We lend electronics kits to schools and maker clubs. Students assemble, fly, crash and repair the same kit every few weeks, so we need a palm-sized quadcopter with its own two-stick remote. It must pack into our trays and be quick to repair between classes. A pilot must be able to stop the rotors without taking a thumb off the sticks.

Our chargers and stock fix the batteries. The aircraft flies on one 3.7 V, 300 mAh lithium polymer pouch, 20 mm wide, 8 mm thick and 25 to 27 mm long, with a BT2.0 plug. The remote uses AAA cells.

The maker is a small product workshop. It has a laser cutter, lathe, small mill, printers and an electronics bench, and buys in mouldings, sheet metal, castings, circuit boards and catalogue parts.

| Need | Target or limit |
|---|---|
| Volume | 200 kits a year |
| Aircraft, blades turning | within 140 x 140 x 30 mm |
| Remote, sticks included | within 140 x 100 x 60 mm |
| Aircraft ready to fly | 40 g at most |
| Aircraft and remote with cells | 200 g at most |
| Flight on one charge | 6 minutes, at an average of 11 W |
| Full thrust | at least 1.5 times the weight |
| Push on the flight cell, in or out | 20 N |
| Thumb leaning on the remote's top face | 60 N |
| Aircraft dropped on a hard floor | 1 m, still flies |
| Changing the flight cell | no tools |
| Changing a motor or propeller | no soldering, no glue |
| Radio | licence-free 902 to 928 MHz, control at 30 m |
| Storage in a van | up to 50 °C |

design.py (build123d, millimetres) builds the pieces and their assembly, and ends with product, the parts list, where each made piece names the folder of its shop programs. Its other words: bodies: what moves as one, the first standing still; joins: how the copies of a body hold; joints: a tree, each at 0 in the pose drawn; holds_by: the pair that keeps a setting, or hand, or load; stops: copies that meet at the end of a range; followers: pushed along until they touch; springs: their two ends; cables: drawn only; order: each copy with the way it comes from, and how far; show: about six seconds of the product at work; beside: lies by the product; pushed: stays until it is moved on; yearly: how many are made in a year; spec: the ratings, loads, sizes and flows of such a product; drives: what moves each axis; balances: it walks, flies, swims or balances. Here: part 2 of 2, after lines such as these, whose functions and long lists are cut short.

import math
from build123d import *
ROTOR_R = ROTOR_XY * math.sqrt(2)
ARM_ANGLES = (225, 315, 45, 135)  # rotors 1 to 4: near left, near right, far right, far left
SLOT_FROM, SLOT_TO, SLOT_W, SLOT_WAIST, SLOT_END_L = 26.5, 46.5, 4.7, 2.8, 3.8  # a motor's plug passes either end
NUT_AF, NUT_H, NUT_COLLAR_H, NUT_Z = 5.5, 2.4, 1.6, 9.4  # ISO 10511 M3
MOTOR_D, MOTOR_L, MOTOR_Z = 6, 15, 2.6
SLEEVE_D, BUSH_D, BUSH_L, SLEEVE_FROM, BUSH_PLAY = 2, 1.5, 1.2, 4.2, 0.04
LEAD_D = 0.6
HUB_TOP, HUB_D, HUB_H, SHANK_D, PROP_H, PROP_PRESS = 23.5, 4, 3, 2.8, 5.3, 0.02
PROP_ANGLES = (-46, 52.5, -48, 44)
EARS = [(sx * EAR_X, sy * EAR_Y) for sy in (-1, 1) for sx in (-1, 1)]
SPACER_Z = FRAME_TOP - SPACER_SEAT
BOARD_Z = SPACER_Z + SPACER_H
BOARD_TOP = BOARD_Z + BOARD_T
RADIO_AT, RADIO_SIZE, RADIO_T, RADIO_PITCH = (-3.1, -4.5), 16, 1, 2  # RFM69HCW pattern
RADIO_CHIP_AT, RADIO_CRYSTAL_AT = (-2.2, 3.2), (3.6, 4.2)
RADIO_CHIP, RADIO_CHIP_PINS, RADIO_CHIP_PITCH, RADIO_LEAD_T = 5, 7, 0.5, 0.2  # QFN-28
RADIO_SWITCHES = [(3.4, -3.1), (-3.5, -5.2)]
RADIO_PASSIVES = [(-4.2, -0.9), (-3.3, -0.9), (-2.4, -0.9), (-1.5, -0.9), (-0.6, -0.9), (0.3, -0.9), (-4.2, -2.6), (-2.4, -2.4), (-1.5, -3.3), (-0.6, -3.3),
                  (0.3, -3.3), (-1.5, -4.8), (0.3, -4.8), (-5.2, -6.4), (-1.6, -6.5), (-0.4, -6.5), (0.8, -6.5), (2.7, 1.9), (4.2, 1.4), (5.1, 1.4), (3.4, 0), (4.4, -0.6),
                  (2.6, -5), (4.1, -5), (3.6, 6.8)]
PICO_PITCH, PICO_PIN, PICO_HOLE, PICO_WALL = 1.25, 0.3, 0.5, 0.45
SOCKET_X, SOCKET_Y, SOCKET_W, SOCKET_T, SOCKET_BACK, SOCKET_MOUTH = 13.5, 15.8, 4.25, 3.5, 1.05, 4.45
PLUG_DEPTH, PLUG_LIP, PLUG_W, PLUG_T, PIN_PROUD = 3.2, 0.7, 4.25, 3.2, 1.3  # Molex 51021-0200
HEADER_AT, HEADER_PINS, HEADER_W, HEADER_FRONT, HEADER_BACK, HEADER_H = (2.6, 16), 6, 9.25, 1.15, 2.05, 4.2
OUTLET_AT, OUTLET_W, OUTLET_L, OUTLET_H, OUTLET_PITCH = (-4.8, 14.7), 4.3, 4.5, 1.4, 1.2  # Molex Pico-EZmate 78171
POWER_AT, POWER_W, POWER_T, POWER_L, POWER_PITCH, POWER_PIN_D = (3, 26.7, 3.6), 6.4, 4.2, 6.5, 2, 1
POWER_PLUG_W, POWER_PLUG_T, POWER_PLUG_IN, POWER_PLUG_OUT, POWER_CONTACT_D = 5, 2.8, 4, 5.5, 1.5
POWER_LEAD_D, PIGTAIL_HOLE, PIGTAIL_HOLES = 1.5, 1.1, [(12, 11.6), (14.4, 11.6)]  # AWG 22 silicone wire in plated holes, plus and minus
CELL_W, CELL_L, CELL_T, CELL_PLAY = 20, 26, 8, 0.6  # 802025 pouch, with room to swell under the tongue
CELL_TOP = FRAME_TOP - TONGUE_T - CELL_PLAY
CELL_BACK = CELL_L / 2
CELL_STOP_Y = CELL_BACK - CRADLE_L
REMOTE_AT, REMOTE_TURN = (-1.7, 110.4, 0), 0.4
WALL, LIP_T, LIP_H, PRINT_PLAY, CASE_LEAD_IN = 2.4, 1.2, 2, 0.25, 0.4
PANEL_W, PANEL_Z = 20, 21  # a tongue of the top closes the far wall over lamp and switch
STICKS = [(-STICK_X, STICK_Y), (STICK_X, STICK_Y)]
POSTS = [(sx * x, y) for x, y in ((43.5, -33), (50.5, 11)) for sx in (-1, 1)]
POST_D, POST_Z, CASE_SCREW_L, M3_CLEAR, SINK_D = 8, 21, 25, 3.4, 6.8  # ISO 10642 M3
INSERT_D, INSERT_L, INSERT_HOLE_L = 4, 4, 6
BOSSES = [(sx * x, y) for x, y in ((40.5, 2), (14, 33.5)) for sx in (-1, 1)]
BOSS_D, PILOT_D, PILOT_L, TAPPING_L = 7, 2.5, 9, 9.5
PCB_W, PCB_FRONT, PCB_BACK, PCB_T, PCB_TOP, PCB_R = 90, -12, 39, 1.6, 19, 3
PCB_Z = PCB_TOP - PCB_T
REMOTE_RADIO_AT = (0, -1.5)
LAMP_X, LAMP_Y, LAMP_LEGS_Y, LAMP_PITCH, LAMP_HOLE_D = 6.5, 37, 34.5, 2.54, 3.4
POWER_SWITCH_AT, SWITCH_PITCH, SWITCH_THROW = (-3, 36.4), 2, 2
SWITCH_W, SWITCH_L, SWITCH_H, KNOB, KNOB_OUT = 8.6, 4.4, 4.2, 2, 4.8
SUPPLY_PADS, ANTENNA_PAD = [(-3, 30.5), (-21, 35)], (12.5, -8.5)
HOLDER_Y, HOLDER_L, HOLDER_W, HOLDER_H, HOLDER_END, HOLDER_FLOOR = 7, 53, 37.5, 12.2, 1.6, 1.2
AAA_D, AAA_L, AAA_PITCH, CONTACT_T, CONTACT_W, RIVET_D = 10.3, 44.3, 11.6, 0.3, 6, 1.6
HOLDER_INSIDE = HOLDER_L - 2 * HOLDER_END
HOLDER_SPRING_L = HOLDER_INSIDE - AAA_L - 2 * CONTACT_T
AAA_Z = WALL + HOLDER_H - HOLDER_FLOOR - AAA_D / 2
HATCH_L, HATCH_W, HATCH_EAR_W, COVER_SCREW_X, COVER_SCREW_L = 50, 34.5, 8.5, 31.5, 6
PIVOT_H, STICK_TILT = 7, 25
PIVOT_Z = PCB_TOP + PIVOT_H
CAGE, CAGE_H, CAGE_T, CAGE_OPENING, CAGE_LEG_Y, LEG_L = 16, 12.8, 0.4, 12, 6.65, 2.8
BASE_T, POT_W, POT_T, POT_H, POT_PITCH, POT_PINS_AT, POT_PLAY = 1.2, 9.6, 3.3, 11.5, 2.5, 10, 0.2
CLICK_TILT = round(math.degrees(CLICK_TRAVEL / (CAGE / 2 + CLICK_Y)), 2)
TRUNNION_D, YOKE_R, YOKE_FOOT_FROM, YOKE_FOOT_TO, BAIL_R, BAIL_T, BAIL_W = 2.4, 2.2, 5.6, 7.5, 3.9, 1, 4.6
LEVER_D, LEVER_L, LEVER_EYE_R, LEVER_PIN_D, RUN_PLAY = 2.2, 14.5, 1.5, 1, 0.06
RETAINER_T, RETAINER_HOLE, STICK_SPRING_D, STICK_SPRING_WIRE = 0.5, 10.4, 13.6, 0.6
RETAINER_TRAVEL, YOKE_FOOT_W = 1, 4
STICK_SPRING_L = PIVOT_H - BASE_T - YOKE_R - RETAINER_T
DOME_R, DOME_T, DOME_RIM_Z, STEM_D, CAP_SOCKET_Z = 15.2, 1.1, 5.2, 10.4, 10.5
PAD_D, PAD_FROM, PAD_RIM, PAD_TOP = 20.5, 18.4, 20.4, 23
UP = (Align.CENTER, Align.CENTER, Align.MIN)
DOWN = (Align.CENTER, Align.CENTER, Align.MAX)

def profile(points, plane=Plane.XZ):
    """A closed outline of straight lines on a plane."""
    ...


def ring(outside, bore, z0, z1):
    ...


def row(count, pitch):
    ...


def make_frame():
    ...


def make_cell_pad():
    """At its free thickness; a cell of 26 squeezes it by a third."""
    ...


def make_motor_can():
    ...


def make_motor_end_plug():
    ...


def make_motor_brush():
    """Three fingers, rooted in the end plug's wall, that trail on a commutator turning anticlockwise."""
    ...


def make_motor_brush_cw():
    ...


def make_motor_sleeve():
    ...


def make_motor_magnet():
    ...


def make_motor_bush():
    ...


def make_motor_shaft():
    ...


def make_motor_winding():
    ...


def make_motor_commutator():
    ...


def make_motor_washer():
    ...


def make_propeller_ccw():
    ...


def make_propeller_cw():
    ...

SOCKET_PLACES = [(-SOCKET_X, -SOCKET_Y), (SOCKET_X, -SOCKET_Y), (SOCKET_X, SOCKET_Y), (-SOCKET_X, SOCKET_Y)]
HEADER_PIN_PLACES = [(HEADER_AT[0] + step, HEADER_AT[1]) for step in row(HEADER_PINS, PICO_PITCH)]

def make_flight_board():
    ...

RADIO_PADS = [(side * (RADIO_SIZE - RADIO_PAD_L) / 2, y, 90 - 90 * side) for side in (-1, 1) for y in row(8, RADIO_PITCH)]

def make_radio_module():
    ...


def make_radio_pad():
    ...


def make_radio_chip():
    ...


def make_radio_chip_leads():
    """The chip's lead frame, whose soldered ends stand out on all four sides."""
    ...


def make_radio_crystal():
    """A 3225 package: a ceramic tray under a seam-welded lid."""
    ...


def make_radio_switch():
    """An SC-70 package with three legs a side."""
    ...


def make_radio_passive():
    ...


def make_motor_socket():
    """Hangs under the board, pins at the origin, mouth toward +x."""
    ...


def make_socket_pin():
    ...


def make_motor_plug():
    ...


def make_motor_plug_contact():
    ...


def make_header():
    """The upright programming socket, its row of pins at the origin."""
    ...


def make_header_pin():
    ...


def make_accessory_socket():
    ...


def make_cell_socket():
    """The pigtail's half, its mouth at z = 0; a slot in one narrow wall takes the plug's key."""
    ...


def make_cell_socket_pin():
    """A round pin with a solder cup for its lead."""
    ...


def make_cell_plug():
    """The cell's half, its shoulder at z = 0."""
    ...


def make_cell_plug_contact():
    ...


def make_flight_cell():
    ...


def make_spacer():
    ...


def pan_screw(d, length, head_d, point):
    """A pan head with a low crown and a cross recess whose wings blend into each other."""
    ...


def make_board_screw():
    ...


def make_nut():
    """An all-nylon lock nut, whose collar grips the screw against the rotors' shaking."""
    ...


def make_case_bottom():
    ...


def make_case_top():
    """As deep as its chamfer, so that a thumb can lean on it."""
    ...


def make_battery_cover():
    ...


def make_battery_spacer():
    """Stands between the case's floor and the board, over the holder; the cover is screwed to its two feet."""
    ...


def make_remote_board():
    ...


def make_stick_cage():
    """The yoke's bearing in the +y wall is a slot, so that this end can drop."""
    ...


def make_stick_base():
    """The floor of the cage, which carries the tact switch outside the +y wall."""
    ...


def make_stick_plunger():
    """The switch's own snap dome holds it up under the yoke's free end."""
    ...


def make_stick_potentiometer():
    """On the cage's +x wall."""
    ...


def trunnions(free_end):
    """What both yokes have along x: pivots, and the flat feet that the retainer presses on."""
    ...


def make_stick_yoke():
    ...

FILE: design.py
def make_stick_bail():
    ends = trunnions(CAGE / 2 + CAGE_T)
    with BuildPart() as bail:
        with BuildSketch(Plane.XZ):
            Circle(BAIL_R + BAIL_T)
            Circle(BAIL_R, mode=Mode.SUBTRACT)
            with Locations((0, -TRUNNION_D / 2)):
                Rectangle(CAGE, CAGE, align=(Align.CENTER, Align.MAX), mode=Mode.SUBTRACT)
        extrude(amount=BAIL_W / 2, both=True)
        add(ends)
        with Locations((0, 0, 1.8)):
            Box(8, LEVER_D + RUN_PLAY, BAIL_R, align=UP, mode=Mode.SUBTRACT)
    return bail.part


def make_stick_lever():
    with BuildPart() as lever:
        Cylinder(LEVER_EYE_R, LEVER_D, rotation=(0, 90, 0))
        with Locations((0, 0, 0.7)):
            Cylinder(LEVER_D / 2 - 0.01, LEVER_L - 0.7, align=UP)
        with Locations((0, LEVER_D / 2, CAP_SOCKET_Z)):
            Box(LEVER_D, 0.8, LEVER_L, align=UP, mode=Mode.SUBTRACT)
        Cylinder((LEVER_PIN_D + RUN_PLAY) / 2, LEVER_D, rotation=(0, 90, 0), mode=Mode.SUBTRACT)
    return lever.part


def make_stick_retainer():
    with BuildPart() as retainer:
        with BuildSketch(Plane.XY.offset(-YOKE_R)):
            Rectangle(CAGE - 2 * CAGE_T - RUN_PLAY, CAGE - 2 * CAGE_T - RUN_PLAY)
            Circle(RETAINER_HOLE / 2, mode=Mode.SUBTRACT)
        extrude(amount=-RETAINER_T)
    return retainer.part


def make_stick_spring():
    return ring(STICK_SPRING_D, STICK_SPRING_D - 2 * STICK_SPRING_WIRE, 0, STICK_SPRING_L)


def make_thumb_cap():
    on_dome = lambda r, z: (math.sqrt(r * r - z * z), z)
    stem, inner = STEM_D / 2, DOME_R - DOME_T
    neck = (stem, math.sqrt(DOME_R ** 2 - stem ** 2))
    boss = (2.6, math.sqrt(inner ** 2 - 2.6 ** 2))
    with BuildPart() as cap:
        with BuildSketch(Plane.XZ):
            with BuildLine():
                RadiusArc(on_dome(DOME_R, DOME_RIM_Z), neck, -DOME_R)
                Polyline(neck, (stem, PAD_FROM), (PAD_D / 2 - 1.4, PAD_FROM + 0.4))
                rim = ThreePointArc((PAD_D / 2 - 1.4, PAD_FROM + 0.4), (PAD_D / 2, PAD_RIM - 0.1), (PAD_D / 2 - 1.1, PAD_RIM + 1.2))
                TangentArc((0, PAD_TOP), rim @ 1, tangent=(1, 0))
                Polyline((0, PAD_TOP), (0, CAP_SOCKET_Z), (boss[0], CAP_SOCKET_Z), boss)
                RadiusArc(boss, on_dome(inner, DOME_RIM_Z), inner)
                Line(on_dome(inner, DOME_RIM_Z), on_dome(DOME_R, DOME_RIM_Z))
            make_face()
        revolve(axis=Axis.Z)
        with BuildSketch(Plane.XY.offset(CAP_SOCKET_Z)):
            Circle(LEVER_D / 2 - 0.02)
            with Locations((0, LEVER_D / 2)):
                Rectangle(LEVER_D, 0.8, mode=Mode.SUBTRACT)
        extrude(amount=LEVER_L - CAP_SOCKET_Z, mode=Mode.SUBTRACT)
    return cap.part


def make_lamp():
    """A 3 mm LED along +y from its flange, its legs bent down through the board."""
    drop, back = PANEL_Z - PCB_TOP + LEG_L, LAMP_Y - LAMP_LEGS_Y
    with BuildPart() as lamp:
        with BuildSketch():
            with BuildLine():
                Polyline((0, 5.2), (0, 0), (1.9, 0), (1.9, 1), (1.5, 1), (1.5, 3.7))
                RadiusArc((1.5, 3.7), (0, 5.2), -1.5)
            make_face()
        revolve(axis=Axis.Y)
        with Locations([(x, -back / 2, 0) for x in row(2, LAMP_PITCH)]):
            Box(0.5, back + 0.5, 0.5)
        with Locations([(x, -back, 0) for x in row(2, LAMP_PITCH)]):
            Box(0.5, 0.5, drop, align=DOWN)
    return lamp.part


def make_power_switch():
    knob_z = PANEL_Z - PCB_TOP
    with BuildPart() as switch:
        Box(SWITCH_W, SWITCH_L, SWITCH_H, align=UP)
        with GridLocations(SWITCH_PITCH, 0, 3, 1):
            Box(0.6, 0.3, LEG_L, align=DOWN)
        with Locations((0, 0.5, knob_z)):
            Box(KNOB + SWITCH_THROW + 3, 2.4, KNOB + 1 + RUN_PLAY, mode=Mode.SUBTRACT)
        with Locations((0, SWITCH_L / 2, knob_z)):
            Box(KNOB + SWITCH_THROW, 2, KNOB + RUN_PLAY, mode=Mode.SUBTRACT)
    return switch.part


def make_power_slider():
    with BuildPart() as slider:
        with Locations((0, 0.5, 0)):
            Box(KNOB + 2.8, 2.4, KNOB + 1)
        Box(KNOB, SWITCH_L / 2 + KNOB_OUT, KNOB, align=(Align.CENTER, Align.MIN, Align.CENTER))
    return slider.part


def make_cell_holder():
    axis_z = AAA_Z - WALL
    with BuildPart() as holder:
        Box(HOLDER_L, HOLDER_W, HOLDER_H, align=UP)
        with BuildSketch(Plane.YZ):
            with Locations([(y, axis_z - 0.1) for y in row(3, AAA_PITCH)]):
                Circle(AAA_D / 2 + 0.15)
                Rectangle(AAA_D + 0.3, HOLDER_H, align=(Align.CENTER, Align.MAX))
            Rectangle(2 * AAA_PITCH, 2 * (axis_z + CONTACT_W / 2))
        extrude(amount=HOLDER_INSIDE / 2, both=True, mode=Mode.SUBTRACT)
        with Locations((0, 0, axis_z)), GridLocations(HOLDER_L, AAA_PITCH, 2, 3):
            Cylinder(RIVET_D / 2, 3 * HOLDER_END, rotation=(0, 90, 0), mode=Mode.SUBTRACT)
    return holder.part


def make_holder_link():
    """Joins one cell's plus to the next one's spring, riveted through the end wall."""
    with BuildPart() as link:
        with BuildSketch(Plane.YZ):
            SlotCenterToCenter(AAA_PITCH, CONTACT_W)
        extrude(amount=CONTACT_T)
        with BuildSketch(Plane.YZ), GridLocations(AAA_PITCH, 0, 2, 1):
            Circle(RIVET_D / 2)
        extrude(amount=-HOLDER_END)
    return link.part


def make_holder_terminal():
    """A contact whose rivet goes through the end wall to a lead."""
    with BuildPart() as terminal:
        with BuildSketch(Plane.YZ):
            Circle(CONTACT_W / 2)
        extrude(amount=CONTACT_T)
        with BuildSketch(Plane.YZ):
            Circle(RIVET_D / 2)
        extrude(amount=-HOLDER_END)
    return terminal.part


def make_holder_spring():
    return ring(5.5, 4.5, 0, HOLDER_SPRING_L)


def make_aaa_cell():
    r = AAA_D / 2
    with BuildPart() as cell:
        revolve(profile([(0, 0), (r - 0.4, 0), (r, 0.5), (r, AAA_L - 1.7), (r - 0.4, AAA_L - 1.2), (1.85, AAA_L - 1.2), (1.85, AAA_L), (0, AAA_L)]), Axis.Z)
    return cell.part


def countersunk_screw(length):
    with BuildPart() as screw:
        revolve(profile([(0, 0), (3.36, 0), (1.5, -1.86), (1.5, 0.3 - length), (1.2, -length), (0, -length)]), Axis.Z)
        with BuildSketch():
            RegularPolygon(1, 6, major_radius=False)
        extrude(amount=-1.3, mode=Mode.SUBTRACT)
    return screw.part


def make_case_screw():
    return countersunk_screw(CASE_SCREW_L)


def make_cover_screw():
    return countersunk_screw(COVER_SCREW_L)


def make_tapping_screw():
    return pan_screw(2.9, TAPPING_L, 5.5, 2.3)


def make_insert():
    return ring(INSERT_D, 3, -INSERT_L, 0)


# ======== Places

FLIP = Rot(180, 0, 0)
REMOTE = Pos(*REMOTE_AT) * Rot(0, 0, REMOTE_TURN)
MOTORS = [Rot(0, 0, angle) * Pos(ROTOR_R, 0, MOTOR_Z) for angle in ARM_ANGLES]
PROPS = [Pos(m.position.X, m.position.Y, HUB_TOP) * Rot(0, 0, angle) for m, angle in zip(MOTORS, PROP_ANGLES)]
SOCKETS = [Pos(x, y, BOARD_Z) * Rot(0, 0, 0 if x > 0 else 180) for x, y in SOCKET_PLACES]
CCW_MOTORS, CW_MOTORS = MOTORS[0::2], MOTORS[1::2]
POWER = Location(Plane(POWER_AT, x_dir=(0, 1, 0), z_dir=(1, 0, 0)))
POWER_POLES = [POWER * Pos(x, 0, 0) for x in row(2, POWER_PITCH)]
RADIOS = [Pos(*RADIO_AT, BOARD_TOP), REMOTE * Pos(*REMOTE_RADIO_AT, PCB_TOP)]
PIVOTS = [REMOTE * Pos(x, y, PIVOT_Z) for x, y in STICKS]
HOLDER = REMOTE * Pos(0, HOLDER_Y, 0)
# each trough from its spring end toward its plus end
TROUGHS = [HOLDER * Pos(0, y, AAA_Z) * Rot(0, 0, turn) * Pos(-HOLDER_INSIDE / 2, 0, 0) for y, turn in zip(row(3, AAA_PITCH), (0, 180, 0))]
TERMINALS = [TROUGHS[0], TROUGHS[2] * Pos(HOLDER_INSIDE, 0, 0) * Rot(0, 0, 180)]
ALONG_X = Rot(0, 90, 0)

if __name__ == "__main__":
    can, end_plug, brush, sleeve, magnet, bush = make_motor_can(), make_motor_end_plug(), make_motor_brush(), make_motor_sleeve(), make_motor_magnet(), make_motor_bush()
    shaft, winding, commutator, washer = make_motor_shaft(), make_motor_winding(), make_motor_commutator(), make_motor_washer()
    ccw, cw, brush_cw, chip_leads, plunger = make_propeller_ccw(), make_propeller_cw(), make_motor_brush_cw(), make_radio_chip_leads(), make_stick_plunger()
    module, pad, chip, crystal, rf_switch, passive = make_radio_module(), make_radio_pad(), make_radio_chip(), make_radio_crystal(), make_radio_switch(), make_radio_passive()
    socket, socket_pin, plug, header_pin = make_motor_socket(), make_socket_pin(), make_motor_plug(), make_header_pin()
    contact, power_pin, power_contact = make_motor_plug_contact(), make_cell_socket_pin(), make_cell_plug_contact()
    spacer, board_screw, nut = make_spacer(), make_board_screw(), make_nut()
    cage, base, pot, yoke, bail = make_stick_cage(), make_stick_base(), make_stick_potentiometer(), make_stick_yoke(), make_stick_bail()
    lever, retainer, stick_spring, cap = make_stick_lever(), make_stick_retainer(), make_stick_spring(), make_thumb_cap()
    link, terminal, holder_spring, aaa = make_holder_link(), make_holder_terminal(), make_holder_spring(), make_aaa_cell()
    case_screw, cover_screw, tapping_screw, insert = make_case_screw(), make_cover_screw(), make_tapping_screw(), make_insert()
    assembly = Compound(children=[
        Location() * make_frame(),  # Frame-1
        *[m * can for m in CCW_MOTORS],  # Motor can
        *[m * end_plug for m in CCW_MOTORS],  # Motor end plug
        *[m * Rot(0, 0, turn) * brush for m in CCW_MOTORS for turn in (0, 180)],  # Motor brush
        *[m * sleeve for m in CCW_MOTORS],  # Motor sleeve
        *[m * magnet for m in CCW_MOTORS],  # Motor magnet
        *[m * Pos(0, 0, z) * bush for m in CCW_MOTORS for z in (SLEEVE_FROM, MOTOR_L - BUSH_L)],  # Motor bush
        *[m * shaft for m in CCW_MOTORS],  # Motor shaft
        *[m * winding for m in CCW_MOTORS],  # Motor winding
        *[m * commutator for m in CCW_MOTORS],  # Motor commutator
        *[m * washer for m in CCW_MOTORS],  # Motor thrust washer
        *[m * can for m in CW_MOTORS],  # Motor can CW
        *[m * end_plug for m in CW_MOTORS],  # Motor end plug CW
        *[m * Rot(0, 0, turn) * brush_cw for m in CW_MOTORS for turn in (0, 180)],  # Motor brush CW
        *[m * sleeve for m in CW_MOTORS],  # Motor sleeve CW
        *[m * magnet for m in CW_MOTORS],  # Motor magnet CW
        *[m * Pos(0, 0, z) * bush for m in CW_MOTORS for z in (SLEEVE_FROM, MOTOR_L - BUSH_L)],  # Motor bush CW
        *[m * shaft for m in CW_MOTORS],  # Motor shaft CW
        *[m * winding for m in CW_MOTORS],  # Motor winding CW
        *[m * commutator for m in CW_MOTORS],  # Motor commutator CW
        *[m * washer for m in CW_MOTORS],  # Motor thrust washer CW
        *[p * ccw for p in PROPS[0::2]],  # Propeller CCW
        *[p * cw for p in PROPS[1::2]],  # Propeller CW
        Pos(0, 0, BOARD_Z) * make_flight_board(),  # Flight board-1
        *[Pos(x, y, SPACER_Z) * spacer for x, y in EARS],  # Board spacer
        *[Pos(x, y, BOARD_TOP) * Rot(0, 0, 20) * board_screw for x, y in EARS],  # Board screw
        *[Pos(x, y, NUT_Z) * Rot(0, 0, 30) * FLIP * nut for x, y in EARS],  # Board nut
        *[r * module for r in RADIOS],  # Radio module
        *[r * Pos(x, y, RADIO_T) * Rot(0, 0, turn) * pad for r in RADIOS for x, y, turn in RADIO_PADS],  # Radio pad
        *[r * Pos(*RADIO_CHIP_AT, RADIO_T + RADIO_LEAD_T) * chip for r in RADIOS],  # Radio chip
        *[r * Pos(*RADIO_CHIP_AT, RADIO_T) * chip_leads for r in RADIOS],  # Radio chip leads
        *[r * Pos(*RADIO_CRYSTAL_AT, RADIO_T) * crystal for r in RADIOS],  # Radio crystal
        *[r * Pos(x, y, RADIO_T) * rf_switch for r in RADIOS for x, y in RADIO_SWITCHES],  # Radio RF switch
        *[r * Pos(x, y, RADIO_T) * passive for r in RADIOS for x, y in RADIO_PASSIVES],  # Radio passive
        *[s * socket for s in SOCKETS],  # Motor socket
        *[s * Pos(0, y, 0) * socket_pin for s in SOCKETS for y in row(2, PICO_PITCH)],  # Motor socket pin
        *[s * plug for s in SOCKETS],  # Motor plug
        *[s * Pos(0, y, 0) * contact for s in SOCKETS for y in row(2, PICO_PITCH)],  # Motor plug contact
        Pos(*HEADER_AT, BOARD_TOP) * make_header(),  # Programming socket-1
        *[Pos(x, y, BOARD_TOP) * header_pin for x, y in HEADER_PIN_PLACES],  # Programming pin
        Pos(*OUTLET_AT, BOARD_TOP) * make_accessory_socket(),  # Accessory socket-1
        POWER * make_cell_socket(),  # Cell socket-1
        *[p * power_pin for p in POWER_POLES],  # Cell socket pin
        POWER * make_cell_plug(),  # Cell plug-1
        *[p * power_contact for p in POWER_POLES],  # Cell plug contact
        Pos(0, 0, CELL_TOP) * make_flight_cell(),  # Flight cell-1
        Pos(0, CELL_STOP_Y, CELL_TOP - CELL_T / 2) * make_cell_pad(),  # Cell pad-1
        REMOTE * make_case_bottom(),  # Case bottom-1
        REMOTE * make_case_top(),  # Case top-1
        HOLDER * make_battery_cover(),  # Battery cover-1
        HOLDER * make_battery_spacer(),  # Battery spacer-1
        REMOTE * Pos(0, 0, PCB_Z) * make_remote_board(),  # Remote board-1
        *[p * cage for p in PIVOTS],  # Stick cage
        *[p * base for p in PIVOTS],  # Stick base
        *[p * plunger for p in PIVOTS],  # Stick plunger
        *[p * Rot(0, 0, turn) * pot for p in PIVOTS for turn in (0, -90)],  # Stick potentiometer
        *[p * Rot(0, 0, -90) * yoke for p in PIVOTS],  # Stick yoke
        *[p * bail for p in PIVOTS],  # Stick bail
        *[p * lever for p in PIVOTS],  # Stick lever
        *[p * retainer for p in PIVOTS],  # Stick retainer
        *[p * Pos(0, 0, BASE_T - PIVOT_H) * stick_spring for p in PIVOTS],  # Stick spring
        *[p * cap for p in PIVOTS],  # Thumb cap
        REMOTE * Pos(LAMP_X, LAMP_Y, PANEL_Z) * make_lamp(),  # Lamp-1
        REMOTE * Pos(*POWER_SWITCH_AT, PCB_TOP) * make_power_switch(),  # Power switch-1
        REMOTE * Pos(POWER_SWITCH_AT[0] - SWITCH_THROW / 2, POWER_SWITCH_AT[1], PANEL_Z) * make_power_slider(),  # Power slider-1
        HOLDER * Pos(0, 0, WALL) * make_cell_holder(),  # Cell holder-1
        *[t * Pos(0, side * AAA_PITCH / 2, 0) * link for t, side in zip(TROUGHS[1:], (1, -1))],  # Holder link
        *[place * terminal for place in TERMINALS],  # Holder terminal
        *[t * Pos(CONTACT_T, 0, 0) * ALONG_X * holder_spring for t in TROUGHS],  # Holder spring
        *[t * Pos(CONTACT_T + HOLDER_SPRING_L, 0, 0) * ALONG_X * aaa for t in TROUGHS],  # AAA cell
        *[REMOTE * Pos(x, y, 0) * FLIP * case_screw for x, y in POSTS],  # Case screw
        *[HOLDER * Pos(x, 0, 0) * FLIP * cover_screw for x in row(2, 2 * COVER_SCREW_X)],  # Cover screw
        *[REMOTE * Pos(x, y, PCB_TOP) * tapping_screw for x, y in BOSSES],  # Remote board screw
        *[REMOTE * Pos(x, y, POST_Z) * FLIP * insert for x, y in POSTS],  # Insert
        *[HOLDER * Pos(x, 0, WALL) * FLIP * insert for x in row(2, 2 * COVER_SCREW_X)],  # Insert
    ])


# ======== Product

def copies(name, count, unit=0):
    """The copies of a piece in one of several like units, each of which has count of them."""
    return [f"{name}-{unit * count + k + 1}" for k in range(count)]


def xyz(place, x=0, y=0, z=0):
    return [round(v, 3) for v in (place * Pos(x, y, z)).position]


def toward(place, x, y, z):
    return [round(b - a, 3) for a, b in zip(xyz(place), xyz(place, x, y, z))]


def unit(name, finish, material, grams, **more):
    return {"bought": name, "finish": finish, "material": material, "grams": grams, **more}


def printed(folder):
    return {"folder": folder, "material": "PETG", "finish": "#222326 plastic"}


BLACK = "#1b1c1f plastic"
# Two part numbers, one for each diagonal. They are ordered by their sense, seen from the shaft's end, since suppliers differ on the colours:
# anticlockwise on rotors 1 and 3 under the CCW propellers, clockwise (the pieces marked CW) on rotors 2 and 4 under the CW ones
HANDS = ("", " CW")
MOTOR_TYPES = ("coreless DC motor 615 CCW, 3.7 V 4 W, shaft 0.8, anticlockwise with red plus and blue minus",
               "coreless DC motor 615 CW, 3.7 V 4 W, shaft 0.8, clockwise with white plus and black minus")
MOTOR_PARTS = {
    "can": ("chrome", "steel DC01", 0.6),
    "end plug": (BLACK, "PA6", 0.06),
    "brush": ("phosphor bronze", "phosphor bronze", 0.002),
    "sleeve": ("stainless steel 304", "stainless steel 304", 0.11),
    "magnet": ("chrome", "NdFeB", 0.72),
    "bush": ("brass", "sintered bronze", 0.01),
    "shaft": ("stainless steel 420", "stainless steel 420", 0.07),
    "winding": ("copper", "copper", 0.28),
    "commutator": ("brass", "PBT-GF30", 0.03),
    "thrust washer": ("white plastic", "acetal (POM)", 0.001),
}
RADIO = "radio module RFM69HCW 915 MHz"
JOYSTICK = "thumb joystick 16 mm, two 10k potentiometers and push switch"
MOTOR_SOCKET = "socket Molex PicoBlade 53048-0210"
MOTOR_PLUG = "plug Molex PicoBlade 51021-0200"
CELL_SOCKET, CELL_PLUG = "socket BT2.0 on an AWG 22 pigtail, 9 A, 15 A burst", "plug BT2.0, 9 A, 15 A burst"
HEADER = "socket Molex PicoBlade 53047-0610"
SLIDE_SWITCH = "slide switch SPDT, right angle, 0.3 A"
CELL_HOLDER = "cell holder 3 x AAA with leads"

motor = lambda k, name, count=1: copies(f"Motor {name}{HANDS[k % 2]}", count, k // 2)
motor_fixed = lambda k: [c for name, n in (("can", 1), ("end plug", 1), ("brush", 2), ("sleeve", 1), ("magnet", 1), ("bush", 2)) for c in motor(k, name, n)]
motor_rotor = lambda k: [c for name in ("shaft", "winding", "commutator", "thrust washer") for c in motor(k, name)]
propeller = lambda k: f"Propeller {'CW' if k % 2 else 'CCW'}-{k // 2 + 1}"
radio = lambda k: [c for name, n in (("module", 1), ("pad", len(RADIO_PADS)), ("chip", 1), ("chip leads", 1), ("crystal", 1), ("RF switch", len(RADIO_SWITCHES)), ("passive", len(RADIO_PASSIVES)))
                   for c in copies(f"Radio {name}", n, k)]
joystick = lambda k: [f"Stick {name}-{k + 1}" for name in ("cage", "base", "plunger", "yoke", "bail", "lever", "retainer", "spring")] + copies("Stick potentiometer", 2, k)
holder = ["Cell holder-1", *copies("Holder link", 2), *copies("Holder terminal", 2), *copies("Holder spring", 3)]
ROTORS = [f"rotor {k + 1}" for k in range(4)]
SIDES = ("left", "right")
STICK_AXES = (("yaw", "throttle"), ("roll", "pitch"))
ABOVE, BELOW = [0, 0, 1], [0, 0, -1]


def wire(d, colour, corners):
    """A wire from the first corner to the last that takes those between on the widest arcs that fit."""
    p = [Vector(c) for c in corners]
    legs = [b - a for a, b in zip(p, p[1:])]
    share = [leg.length * (0.9 if k in (0, len(legs) - 1) else 0.48) for k, leg in enumerate(legs)]
    through = [(p[0], legs[0])]
    for k, corner in enumerate(p[1:-1]):
        before, after, reach = legs[k].normalized(), legs[k + 1].normalized(), min(share[k], share[k + 1])
        half = math.radians(before.get_angle(after)) / 2
        crown = corner + (after - before).normalized() * reach * math.tan(half / 2)
        through += [(corner - before * reach, before), (crown, before + after), (corner + after * reach, after)]
    through.append((p[-1], legs[-1]))
    return {"d": d, "finish": f"{colour} plastic", "through": [["base", [round(v, 3) for v in at], [round(v, 3) for v in way.normalized()]] for at, way in through]}


# Each motor lead: its colour, where it leaves the end plug across the arm, the way of the plug that it enters (1 is nearer the board's corner),
# and its corners along the arm, across it toward the board's side, and up. Red and white are plus
RED, BLUE, PLUG_Z = "#c8283c", "#2f6fb0", BOARD_Z - SOCKET_T / 2
MOTOR_LEADS = [
    [(RED, -1.7, 1, [(44.3, -0.5, 6.5), (37.6, 0.3, 7.5), (35.5, 0.6, 13.2), (30.5, 1.8, 14.5)]),
     (BLUE, -2.4, -1, [(36.3, -2.6, 3.4), (33.6, 0.5, 7.5), (32.8, 0.8, 12.8), (29, 2.8, PLUG_Z)])],
    [("white", 2.4, -1, [(45, 0.6, 6), (43.8, -0.7, 11.8), (36.2, 0.9, 13.9), (30, 3.8, PLUG_Z)]),
     ("black", 1.7, 1, [(44, -0.2, 5.5), (41.6, -0.6, 9.8), (36, -0.3, 12.4), (30.5, 2.2, PLUG_Z)])],
    [(RED, -2.4, 1, [(44.2, -0.6, 6.5), (40, -0.2, 10), (35, 0, 12.6), (29.5, 1, 13.6)]),
     (BLUE, -1.7, -1, [(44.4, 0.3, 6.5), (38, 0.6, 9), (32.6, 1, 13), (28.5, 2.4, PLUG_Z)])],
    [("white", -1.7, -1, [(44.4, 0.3, 6.5), (39, 0.6, 9.8), (33.5, 0.8, 12.9), (28.8, 2.6, PLUG_Z)]),
     ("black", -2.4, 1, [(44.2, -0.6, 6.5), (38.5, -0.5, 9), (33.5, -0.3, 12), (29, 1, 13.6)])],
]


def motor_lead(k, colour, across, way, corners):
    hand, low = (1 if k % 2 else -1), LEAD_D
    on_arm = lambda s, t, z: xyz(Rot(0, 0, ARM_ANGLES[k]), s, hand * t, z)
    in_plug = lambda out: xyz(SOCKETS[k], SOCKET_MOUTH + PLUG_LIP + out, -hand * way * PICO_PITCH / 2, -SOCKET_T / 2)
    past_heel = [(ROTOR_R, across, MOTOR_Z), (ROTOR_R, across, low), (SLOT_TO, across, low)]
    return wire(LEAD_D, colour, [*(on_arm(*c) for c in past_heel + corners), in_plug(1.2), in_plug(-0.5)])


def pigtail(colour, pole, down_x, turn_x):
    """From its hole in the board, down through the frame's window and round into the socket."""
    hole, (x, y, z) = PIGTAIL_HOLES[pole], xyz(POWER_POLES[pole], 0, 0, POWER_L)
    return wire(POWER_LEAD_D, colour, [(*hole, BOARD_Z), (down_x, hole[1], z), (turn_x, y, z), (x, y, z)])


def cell_lead(colour, pole, from_x, turn_x):
    """From the cell's far end, out of the channel and round into the plug."""
    x, y, z = xyz(POWER_POLES[pole], 0, 0, -POWER_PLUG_OUT)
    return wire(POWER_LEAD_D, colour, [(from_x, CELL_BACK, CELL_TOP - CELL_T / 2), (turn_x, y, z), (x, y, z)])


def remote_wire(colour, corners):
    return wire(1, colour, [xyz(REMOTE, *c) for c in corners])


def stick_joints(k):
    """Pressing a stick tips its yoke about the potentiometer's end, and the free end takes the switch's plunger down with it."""
    at, across, along = xyz(PIVOTS[k]), toward(REMOTE, 1, 0, 0), toward(REMOTE, 0, 1, 0)
    side, (sideways, forward), tilt = SIDES[k], STICK_AXES[k], [-STICK_TILT, STICK_TILT]
    return [
        {"name": f"{side} click", "type": "hinge", "on": "base", "moves": f"{side} plunger", "at": xyz(PIVOTS[k], 0, -CAGE / 2, 0), "axis": toward(REMOTE, -1, 0, 0), "range": [0, CLICK_TILT],
         "holds_by": "hand"},
        {"name": f"{sideways} stick", "type": "hinge", "on": f"{side} plunger", "moves": f"{side} yoke", "at": at, "axis": along, "range": tilt, "holds_by": "hand"},
        {"name": f"{forward} stick", "type": "hinge", "on": f"{side} yoke", "moves": f"{side} stick", "at": at, "axis": across, "range": tilt, "holds_by": "hand"},
        {"name": f"{side} bail", "type": "hinge", "on": "base", "moves": f"{side} bail", "at": at, "axis": across, "range": tilt},
        {"name": f"{side} retainer", "type": "slide", "on": "base", "moves": f"{side} retainer", "at": at, "axis": BELOW, "range": [0, RETAINER_TRAVEL]},
    ]


def rotors(*degrees):
    return {name: turn for name, turn in zip(ROTORS, degrees)}


product = {
    "name": "Micro Bee quadcopter kit with remote",
    "yearly": 200,
    "pieces": {
        "Frame": printed("frame"),
        "Case top": printed("case_top"),
        "Case bottom": printed("case_bottom"),
        "Battery cover": printed("battery_cover"),
        "Battery spacer": printed("battery_spacer"),
        "Flight board": {"folder": "flight_board", "material": "FR4", "finish": "white plastic"},
        "Remote board": {"folder": "remote_board", "material": "FR4", "finish": "white plastic"},
        **{f"Motor {name}{hand}": unit(bought, *made_of) for hand, bought in zip(HANDS, MOTOR_TYPES) for name, made_of in MOTOR_PARTS.items()},
        "Propeller CCW": unit("propeller 47 mm, two blades, anticlockwise, bore 0.8", "#232428 plastic", "PP", 0.18),

        "Propeller CW": unit("propeller 47 mm, two blades, clockwise, bore 0.8", "#232428 plastic", "PP", 0.18),
        "Board spacer": unit("nylon spacer 5 x 3.2 x 5", BLACK, "PA6", 0.065),
        "Board screw": unit("ISO7045 M3x12", BLACK, "PA6", 0.15),
        "Board nut": unit("ISO10511 M3", BLACK, "PA6", 0.07),
        "Radio module": unit(RADIO, "#1f6b43 paint", "FR4", 0.5),
        "Radio pad": unit(RADIO, "gold", "copper", 0.0007),
        "Radio chip": unit(RADIO, BLACK, "epoxy", 0.035),
        "Radio chip leads": unit(RADIO, "zinc steel", "copper", 0.025),
        "Radio crystal": unit(RADIO, "brass", "ceramic", 0.02),
        "Radio RF switch": unit(RADIO, BLACK, "epoxy", 0.006),
        "Radio passive": unit(RADIO, "#b9b2a0 plastic", "ceramic", 0.001),
        "Motor socket": unit(MOTOR_SOCKET, "#e9e4d4 plastic", "PA6", 0.06),
        "Motor socket pin": unit(MOTOR_SOCKET, "zinc steel", "phosphor bronze", 0.005),
        "Motor plug": unit(MOTOR_PLUG, "white plastic", "PA6", 0.03),
        "Motor plug contact": unit(MOTOR_PLUG, "zinc steel", "phosphor bronze", 0.012),
        "Programming socket": unit(HEADER, "#cbbd9b plastic", "PA6", 0.1),
        "Programming pin": unit(HEADER, "zinc steel", "phosphor bronze", 0.004),
        "Accessory socket": unit("socket Molex Pico-EZmate 78171-0002", "#cbbd9b plastic", "PA6", 0.03),
        "Cell socket": unit(CELL_SOCKET, "white plastic", "PA6", 0.1),
        "Cell socket pin": unit(CELL_SOCKET, "gold", "brass C360", 0.045),
        "Cell plug": unit(CELL_PLUG, "white plastic", "PA6", 0.15),
        "Cell plug contact": unit(CELL_PLUG, "gold", "brass C360", 0.07),
        "Flight cell": unit("lithium polymer cell 802025, 3.7 V 300 mAh 25C, 50C burst, with protection", "aluminium", "foil pouch", 8.85),
        "Cell pad": unit("self-adhesive foam pad 12 x 6 x 3", BLACK, "foam", 0.02),
        "Stick cage": unit(JOYSTICK, "zinc steel", "steel DC01", 2.8),
        "Stick base": unit(JOYSTICK, BLACK, "PA6", 0.6),
        "Stick plunger": unit(JOYSTICK, BLACK, "PA6", 0.03),
        "Stick potentiometer": unit(JOYSTICK, "#2c8a6b plastic", "PA6", 0.6),
        "Stick yoke": unit(JOYSTICK, "white plastic", "acetal (POM)", 0.25),
        "Stick bail": unit(JOYSTICK, "white plastic", "acetal (POM)", 0.2),
        "Stick lever": unit(JOYSTICK, "zinc steel", "zinc", 0.4),
        "Stick retainer": unit(JOYSTICK, "white plastic", "acetal (POM)", 0.1),
        "Stick spring": unit(JOYSTICK, "spring steel", "spring steel", 0.25),
        "Thumb cap": unit("thumb cap for 16 mm joystick", "#27282b plastic", "ABS", 2.5),
        "Lamp": unit("red LED 3 mm, 2 V 20 mA, legs bent", "#d01818 plastic", "epoxy", 0.15),
        "Power switch": unit(SLIDE_SWITCH, "zinc steel", "steel DC01", 0.4),
        "Power slider": unit(SLIDE_SWITCH, BLACK, "acetal (POM)", 0.08),
        "Cell holder": unit(CELL_HOLDER, BLACK, "PP", 6),
        "Holder link": unit(CELL_HOLDER, "chrome", "steel DC01", 0.2),
        "Holder terminal": unit(CELL_HOLDER, "chrome", "steel DC01", 0.1),
        "Holder spring": unit(CELL_HOLDER, "spring steel", "spring steel", 0.12),
        "AAA cell": {"bought": "CELL AAA", "grams": 11},
        "Case screw": {"bought": "ISO10642 M3x25", "finish": "blackened steel"},
        "Cover screw": {"bought": "ISO10642 M3x6", "finish": "blackened steel"},
        "Remote board screw": {"bought": "TAPPING 2.9x9.5"},
        "Insert": {"bought": "INSERT M3x4"},
    },
    "bodies": {
        "base": ["Frame-1"],
        **{name: [*motor_rotor(k), propeller(k)] for k, name in enumerate(ROTORS)},
        **{f"{side} {part}": [f"Stick {part}-{k + 1}"] for k, side in enumerate(SIDES) for part in ("plunger", "yoke", "bail", "retainer")},
        **{f"{side} stick": [f"Stick lever-{k + 1}", f"Thumb cap-{k + 1}"] for k, side in enumerate(SIDES)},
        "slider": ["Power slider-1"],
    },
    "joins": [
        *[[*motor(k, "can"), "Frame-1", "press"] for k in range(4)],
        *[[propeller(k), *motor(k, "shaft"), "press"] for k in range(4)],
        *[[c, "Flight board-1", "solder"] for c in ("Radio module-1", "Accessory socket-1", *copies("Motor socket pin", 8), *copies("Programming pin", HEADER_PINS))],
        *[[f"Motor plug-{k + 1}", f"Motor socket-{k + 1}", "press"] for k in range(4)],
        ["Cell plug-1", "Cell socket-1", "press"],
        ["Flight cell-1", "Frame-1", "snap"],
        ["Cell pad-1", "Frame-1", "glue"],
        *[[c, "Frame-1", "press"] for c in copies("Board nut", 4)],
        *[[c, "Remote board-1", "solder"] for c in ("Radio module-2", "Lamp-1", "Power switch-1", *copies("Stick cage", 2), *copies("Stick base", 2), *copies("Stick potentiometer", 4))],
        *[[f"Thumb cap-{k + 1}", f"Stick lever-{k + 1}", "press"] for k in range(2)],
        # The holder comes with its springs riveted to its contacts
        *[[f"Holder spring-{k + 1}", c, "weld"] for k, c in enumerate(("Holder terminal-1", *copies("Holder link", 2)))],
        # The inserts are knurled and melted in with a soldering iron
        *[[c, "Case top-1", "press"] for c in copies("Insert", 4)],
        *[[c, "Battery spacer-1", "press"] for c in copies("Insert", 2, 2)],
    ],
    "joints": [
        *[{"name": name, "type": "hinge", "on": "base", "moves": name, "at": xyz(PROPS[k]), "axis": BELOW if k % 2 else ABOVE} for k, name in enumerate(ROTORS)],
        *stick_joints(0),
        *stick_joints(1),
        {"name": "power", "type": "slide", "on": "base", "moves": "slider", "at": xyz(REMOTE, *POWER_SWITCH_AT, PANEL_Z), "axis": toward(REMOTE, 1, 0, 0), "range": [0, SWITCH_THROW],
         "holds_by": ["Power slider-1", "Power switch-1"]},
    ],
    "stops": [{"joint": "power", "at": at, "between": ["Power slider-1", "Power switch-1"]} for at in (0, SWITCH_THROW)],
    "followers": [f for k, side in enumerate(SIDES) for f in (
        {"joint": f"{side} bail", "between": [f"Stick bail-{k + 1}", f"Stick lever-{k + 1}"], "pushed": True},
        {"joint": f"{side} retainer", "between": [f"Stick retainer-{k + 1}", f"Stick yoke-{k + 1}", f"Stick bail-{k + 1}"], "toward": -1})],
    "springs": [{"copy": f"Stick spring-{k + 1}", "from": ["base", xyz(p, 0, 0, BASE_T - PIVOT_H)], "to": [f"{SIDES[k]} retainer", xyz(p, 0, 0, -YOKE_R - RETAINER_T)]} for k, p in enumerate(PIVOTS)],
    # Direct drive, 14,000 rpm a volt and 1.6 ohm: flat out, 25,000 rpm and 0.75 mN m lift 16 g a rotor, twice its share of the weight; 1.5 mN m stalled
    "drives": [{"joint": name, "by": motor(k, "can") + motor(k, "shaft"), "rated": 0.00075, "peak": 0.0015, "speed": 150000, "brake": False} for k, name in enumerate(ROTORS)],
    "balances": True,
    "beside": ["Case bottom-1"],
    # Aircraft, VBAT: the flight cell, 3.7 V, by its lead, the BT2.0 connector and the pigtail (all AWG 22) into the plated holes of J5. It gives under 3 A in hover and 4.8 A flat out (7.5 A allowed).
    #   The cell's own protection cuts off a short or a deep discharge, and parting the connector isolates it.
    #   Rotors 1 to 4: 0.7 A each in hover, 1.2 A flat out and 2.3 A stalled, from VBAT by their two leads and sockets J1 to J4, switched to ground by Q1 to Q4 (5.7 A), with flyback diodes D1 to D4.
    #   These motors are sold with two-way PicoBlade plugs on AWG 30, good for 1.5 A; the controller cuts all four when the inertial sensor reports a crash.
    # Aircraft, +3V3: step-down converter U3, 1 A, of which 0.15 A feed controller U1, inertial sensor U2, radio A1 and lamp D5, all on the board. The spare socket J7 is on this limited rail too.
    #   The emergency stop comes by radio; R1 to R4 hold the gates low when the controller lets go. There are no brakes, encoders or fans.
    # Remote, VBAT: three AAA cells, 4.5 V, 0.15 A, by the holder's red and black leads into J1 and J2, through fuse F1 and slide switch SW1; D2 guards against reversed cells.
    #   The kit's builder solders these leads with the board lying behind the open case. Their slack is laid in under the board, and lets it be lifted out and turned over again.
    # Remote, +3V3: regulator U2, 0.6 A, for controller U1, radio A1, lamp D1 and the sticks' potentiometers RV1 to RV4. The antenna is a quarter wave of solid wire on J3, its far end open.
    #   Pressing the left stick (SW2) is the emergency stop, and pressing the right one (SW3) arms the aircraft.
    "cables": [
        *[motor_lead(k, *lead) for k, pair in enumerate(MOTOR_LEADS) for lead in pair],
        pigtail("red", 0, 14.6, 15.2),
        pigtail("black", 1, 16.4, 17.2),
        cell_lead("red", 0, -5.6, -9.2),
        cell_lead("black", 1, -7.6, -11.2),
        remote_wire("red", [(HOLDER_L / 2, HOLDER_Y + AAA_PITCH, AAA_Z), (48, HOLDER_Y + AAA_PITCH, AAA_Z), (46, 36, 10), (26, 36, 10), (20, 28.2, 10), (8, 28.2, 10), (*SUPPLY_PADS[0], 10),
                            (*SUPPLY_PADS[0], PCB_Z)]),
        remote_wire("black", [(-HOLDER_L / 2, HOLDER_Y - AAA_PITCH, AAA_Z), (-34, HOLDER_Y - AAA_PITCH, AAA_Z), (-38, -22, 10), (-52, -22, 10), (-49, 0, 10), (-42, 12, 10),
                              (-44, SUPPLY_PADS[1][1], 10), (*SUPPLY_PADS[1], 10), (*SUPPLY_PADS[1], PCB_Z)]),
        remote_wire("yellow", [(*ANTENNA_PAD, PCB_TOP), (*ANTENNA_PAD, 26), (28, -12, 26), (39, -28, 26), (54, -25, 26), (56, 8.5, 26)]),
    ],
    "order": [
        {"put": ["Frame-1"]},
        {"put": copies("Board nut", 4), "from": BELOW, "travel": 12},
        {"put": ["Cell pad-1"], "from": [0, 1, 0], "travel": 40},
        # Each motor's plug goes down the bore ahead of it, and then up through an end of the arm's slot
        *[{"put": motor_fixed(k) + motor_rotor(k), "from": ABOVE, "travel": 20} for k in range(4)],
        {"put": copies("Board spacer", 4), "from": ABOVE, "travel": 10},
        {"group": "flight electronics", "steps": [
            {"put": ["Flight board-1"]},
            {"put": radio(0), "from": ABOVE, "travel": 10},
            {"put": ["Accessory socket-1"], "from": ABOVE, "travel": 10},
            {"put": ["Programming socket-1", *copies("Programming pin", HEADER_PINS)], "from": ABOVE, "travel": 10},
            *[{"put": [f"Motor socket-{k + 1}", *copies("Motor socket pin", 2, k)], "from": BELOW, "travel": 10} for k in range(4)],
        ]},
        {"put": ["@flight electronics"], "from": ABOVE, "travel": 25},
        {"put": copies("Board screw", 4), "from": ABOVE, "travel": 15},
        *[{"put": [f"Motor plug-{k + 1}", *copies("Motor plug contact", 2, k)], "from": toward(SOCKETS[k], 1, 0, 0), "travel": 8} for k in range(4)],
        {"put": ["Flight cell-1"], "from": [0, 1, 0], "travel": 40},
        {"put": ["Cell socket-1", *copies("Cell socket pin", 2)], "from": [0, 1, 0], "travel": 12},
        # The connector is joined last, so that no motor can start under the fingers that press on its propeller
        {"put": [propeller(k) for k in range(4)], "from": ABOVE, "travel": 10},
        {"put": ["Cell plug-1", *copies("Cell plug contact", 2)], "from": [-1, 0, 0], "travel": 8},
        {"group": "remote", "steps": [
            {"put": ["Case bottom-1"]},
            {"put": holder, "from": ABOVE, "travel": 35},
            {"group": "spacer", "steps": [{"put": ["Battery spacer-1"]}, {"put": copies("Insert", 2, 2), "from": BELOW, "travel": 8}]},
            {"put": ["@spacer"], "from": ABOVE, "travel": 35},
            {"group": "remote electronics", "steps": [
                {"put": ["Remote board-1"]},
                *[{"put": parts, "from": ABOVE, "travel": 20} for parts in (radio(1), joystick(0), joystick(1), ["Lamp-1"], ["Power switch-1", "Power slider-1"], copies("Thumb cap", 2))],
            ]},
            {"put": ["@remote electronics"], "from": ABOVE, "travel": 25},
            {"put": copies("Remote board screw", 4), "from": ABOVE, "travel": 25},
            {"group": "lid", "steps": [{"put": ["Case top-1"]}, {"put": copies("Insert", 4), "from": BELOW, "travel": 8}]},
            {"put": ["@lid"], "from": ABOVE, "travel": 35},
            {"put": copies("Case screw", 4), "from": BELOW, "travel": 30},
            {"put": copies("AAA cell", 3), "from": BELOW, "travel": 20},
            {"put": ["Battery cover-1"], "from": BELOW, "travel": 10},
            {"put": copies("Cover screw", 2), "from": BELOW, "travel": 10},
        ]},
        {"put": ["@remote"], "from": ABOVE, "travel": 30},
    ],
    "show": [
        {"move": {"power": SWITCH_THROW}, "light": True, "seconds": 0.4},
        {"move": {"right click": CLICK_TILT}, "seconds": 0.2},
        {"move": {"right click": 0, "throttle stick": -STICK_TILT, **rotors(720, 720, 720, 720)}, "seconds": 1.2, "steady": True},
        {"move": {"throttle stick": 0, "pitch stick": -STICK_TILT, **rotors(1620, 1620, 1260, 1260)}, "seconds": 1, "steady": True},
        {"move": {"pitch stick": 0, "roll stick": STICK_TILT, **rotors(2520, 2160, 1800, 2160)}, "seconds": 1, "steady": True},
        {"move": {"roll stick": 0, "yaw stick": -STICK_TILT, **rotors(3060, 3060, 2340, 3060)}, "seconds": 1, "steady": True},
        {"move": {"yaw stick": 0, "throttle stick": STICK_TILT, **rotors(3420, 3420, 2700, 3420)}, "seconds": 1, "steady": True},
        {"move": {"throttle stick": 0, **rotors(3600, 3600, 2880, 3600)}, "seconds": 0.5},
        {"move": {"left click": CLICK_TILT}, "seconds": 0.2},
        {"move": {"left click": 0}, "seconds": 0.1},
    ],
    "spec": {"grams": 32 + 135, "volts": 3.7, "watts": 11, "run_hours": 0.1,
             # A thumb that pushes the cell home, a crash that throws it against its catch, and a thumb that leans on the remote
             "loads": [{"on": "Flight cell-1", "newtons": 20, "way": [0, -1, 0]}, {"on": "Flight cell-1", "newtons": 20, "way": [0, 1, 0]},
                       {"on": "Case top-1", "newtons": 60, "way": BELOW}]},
}
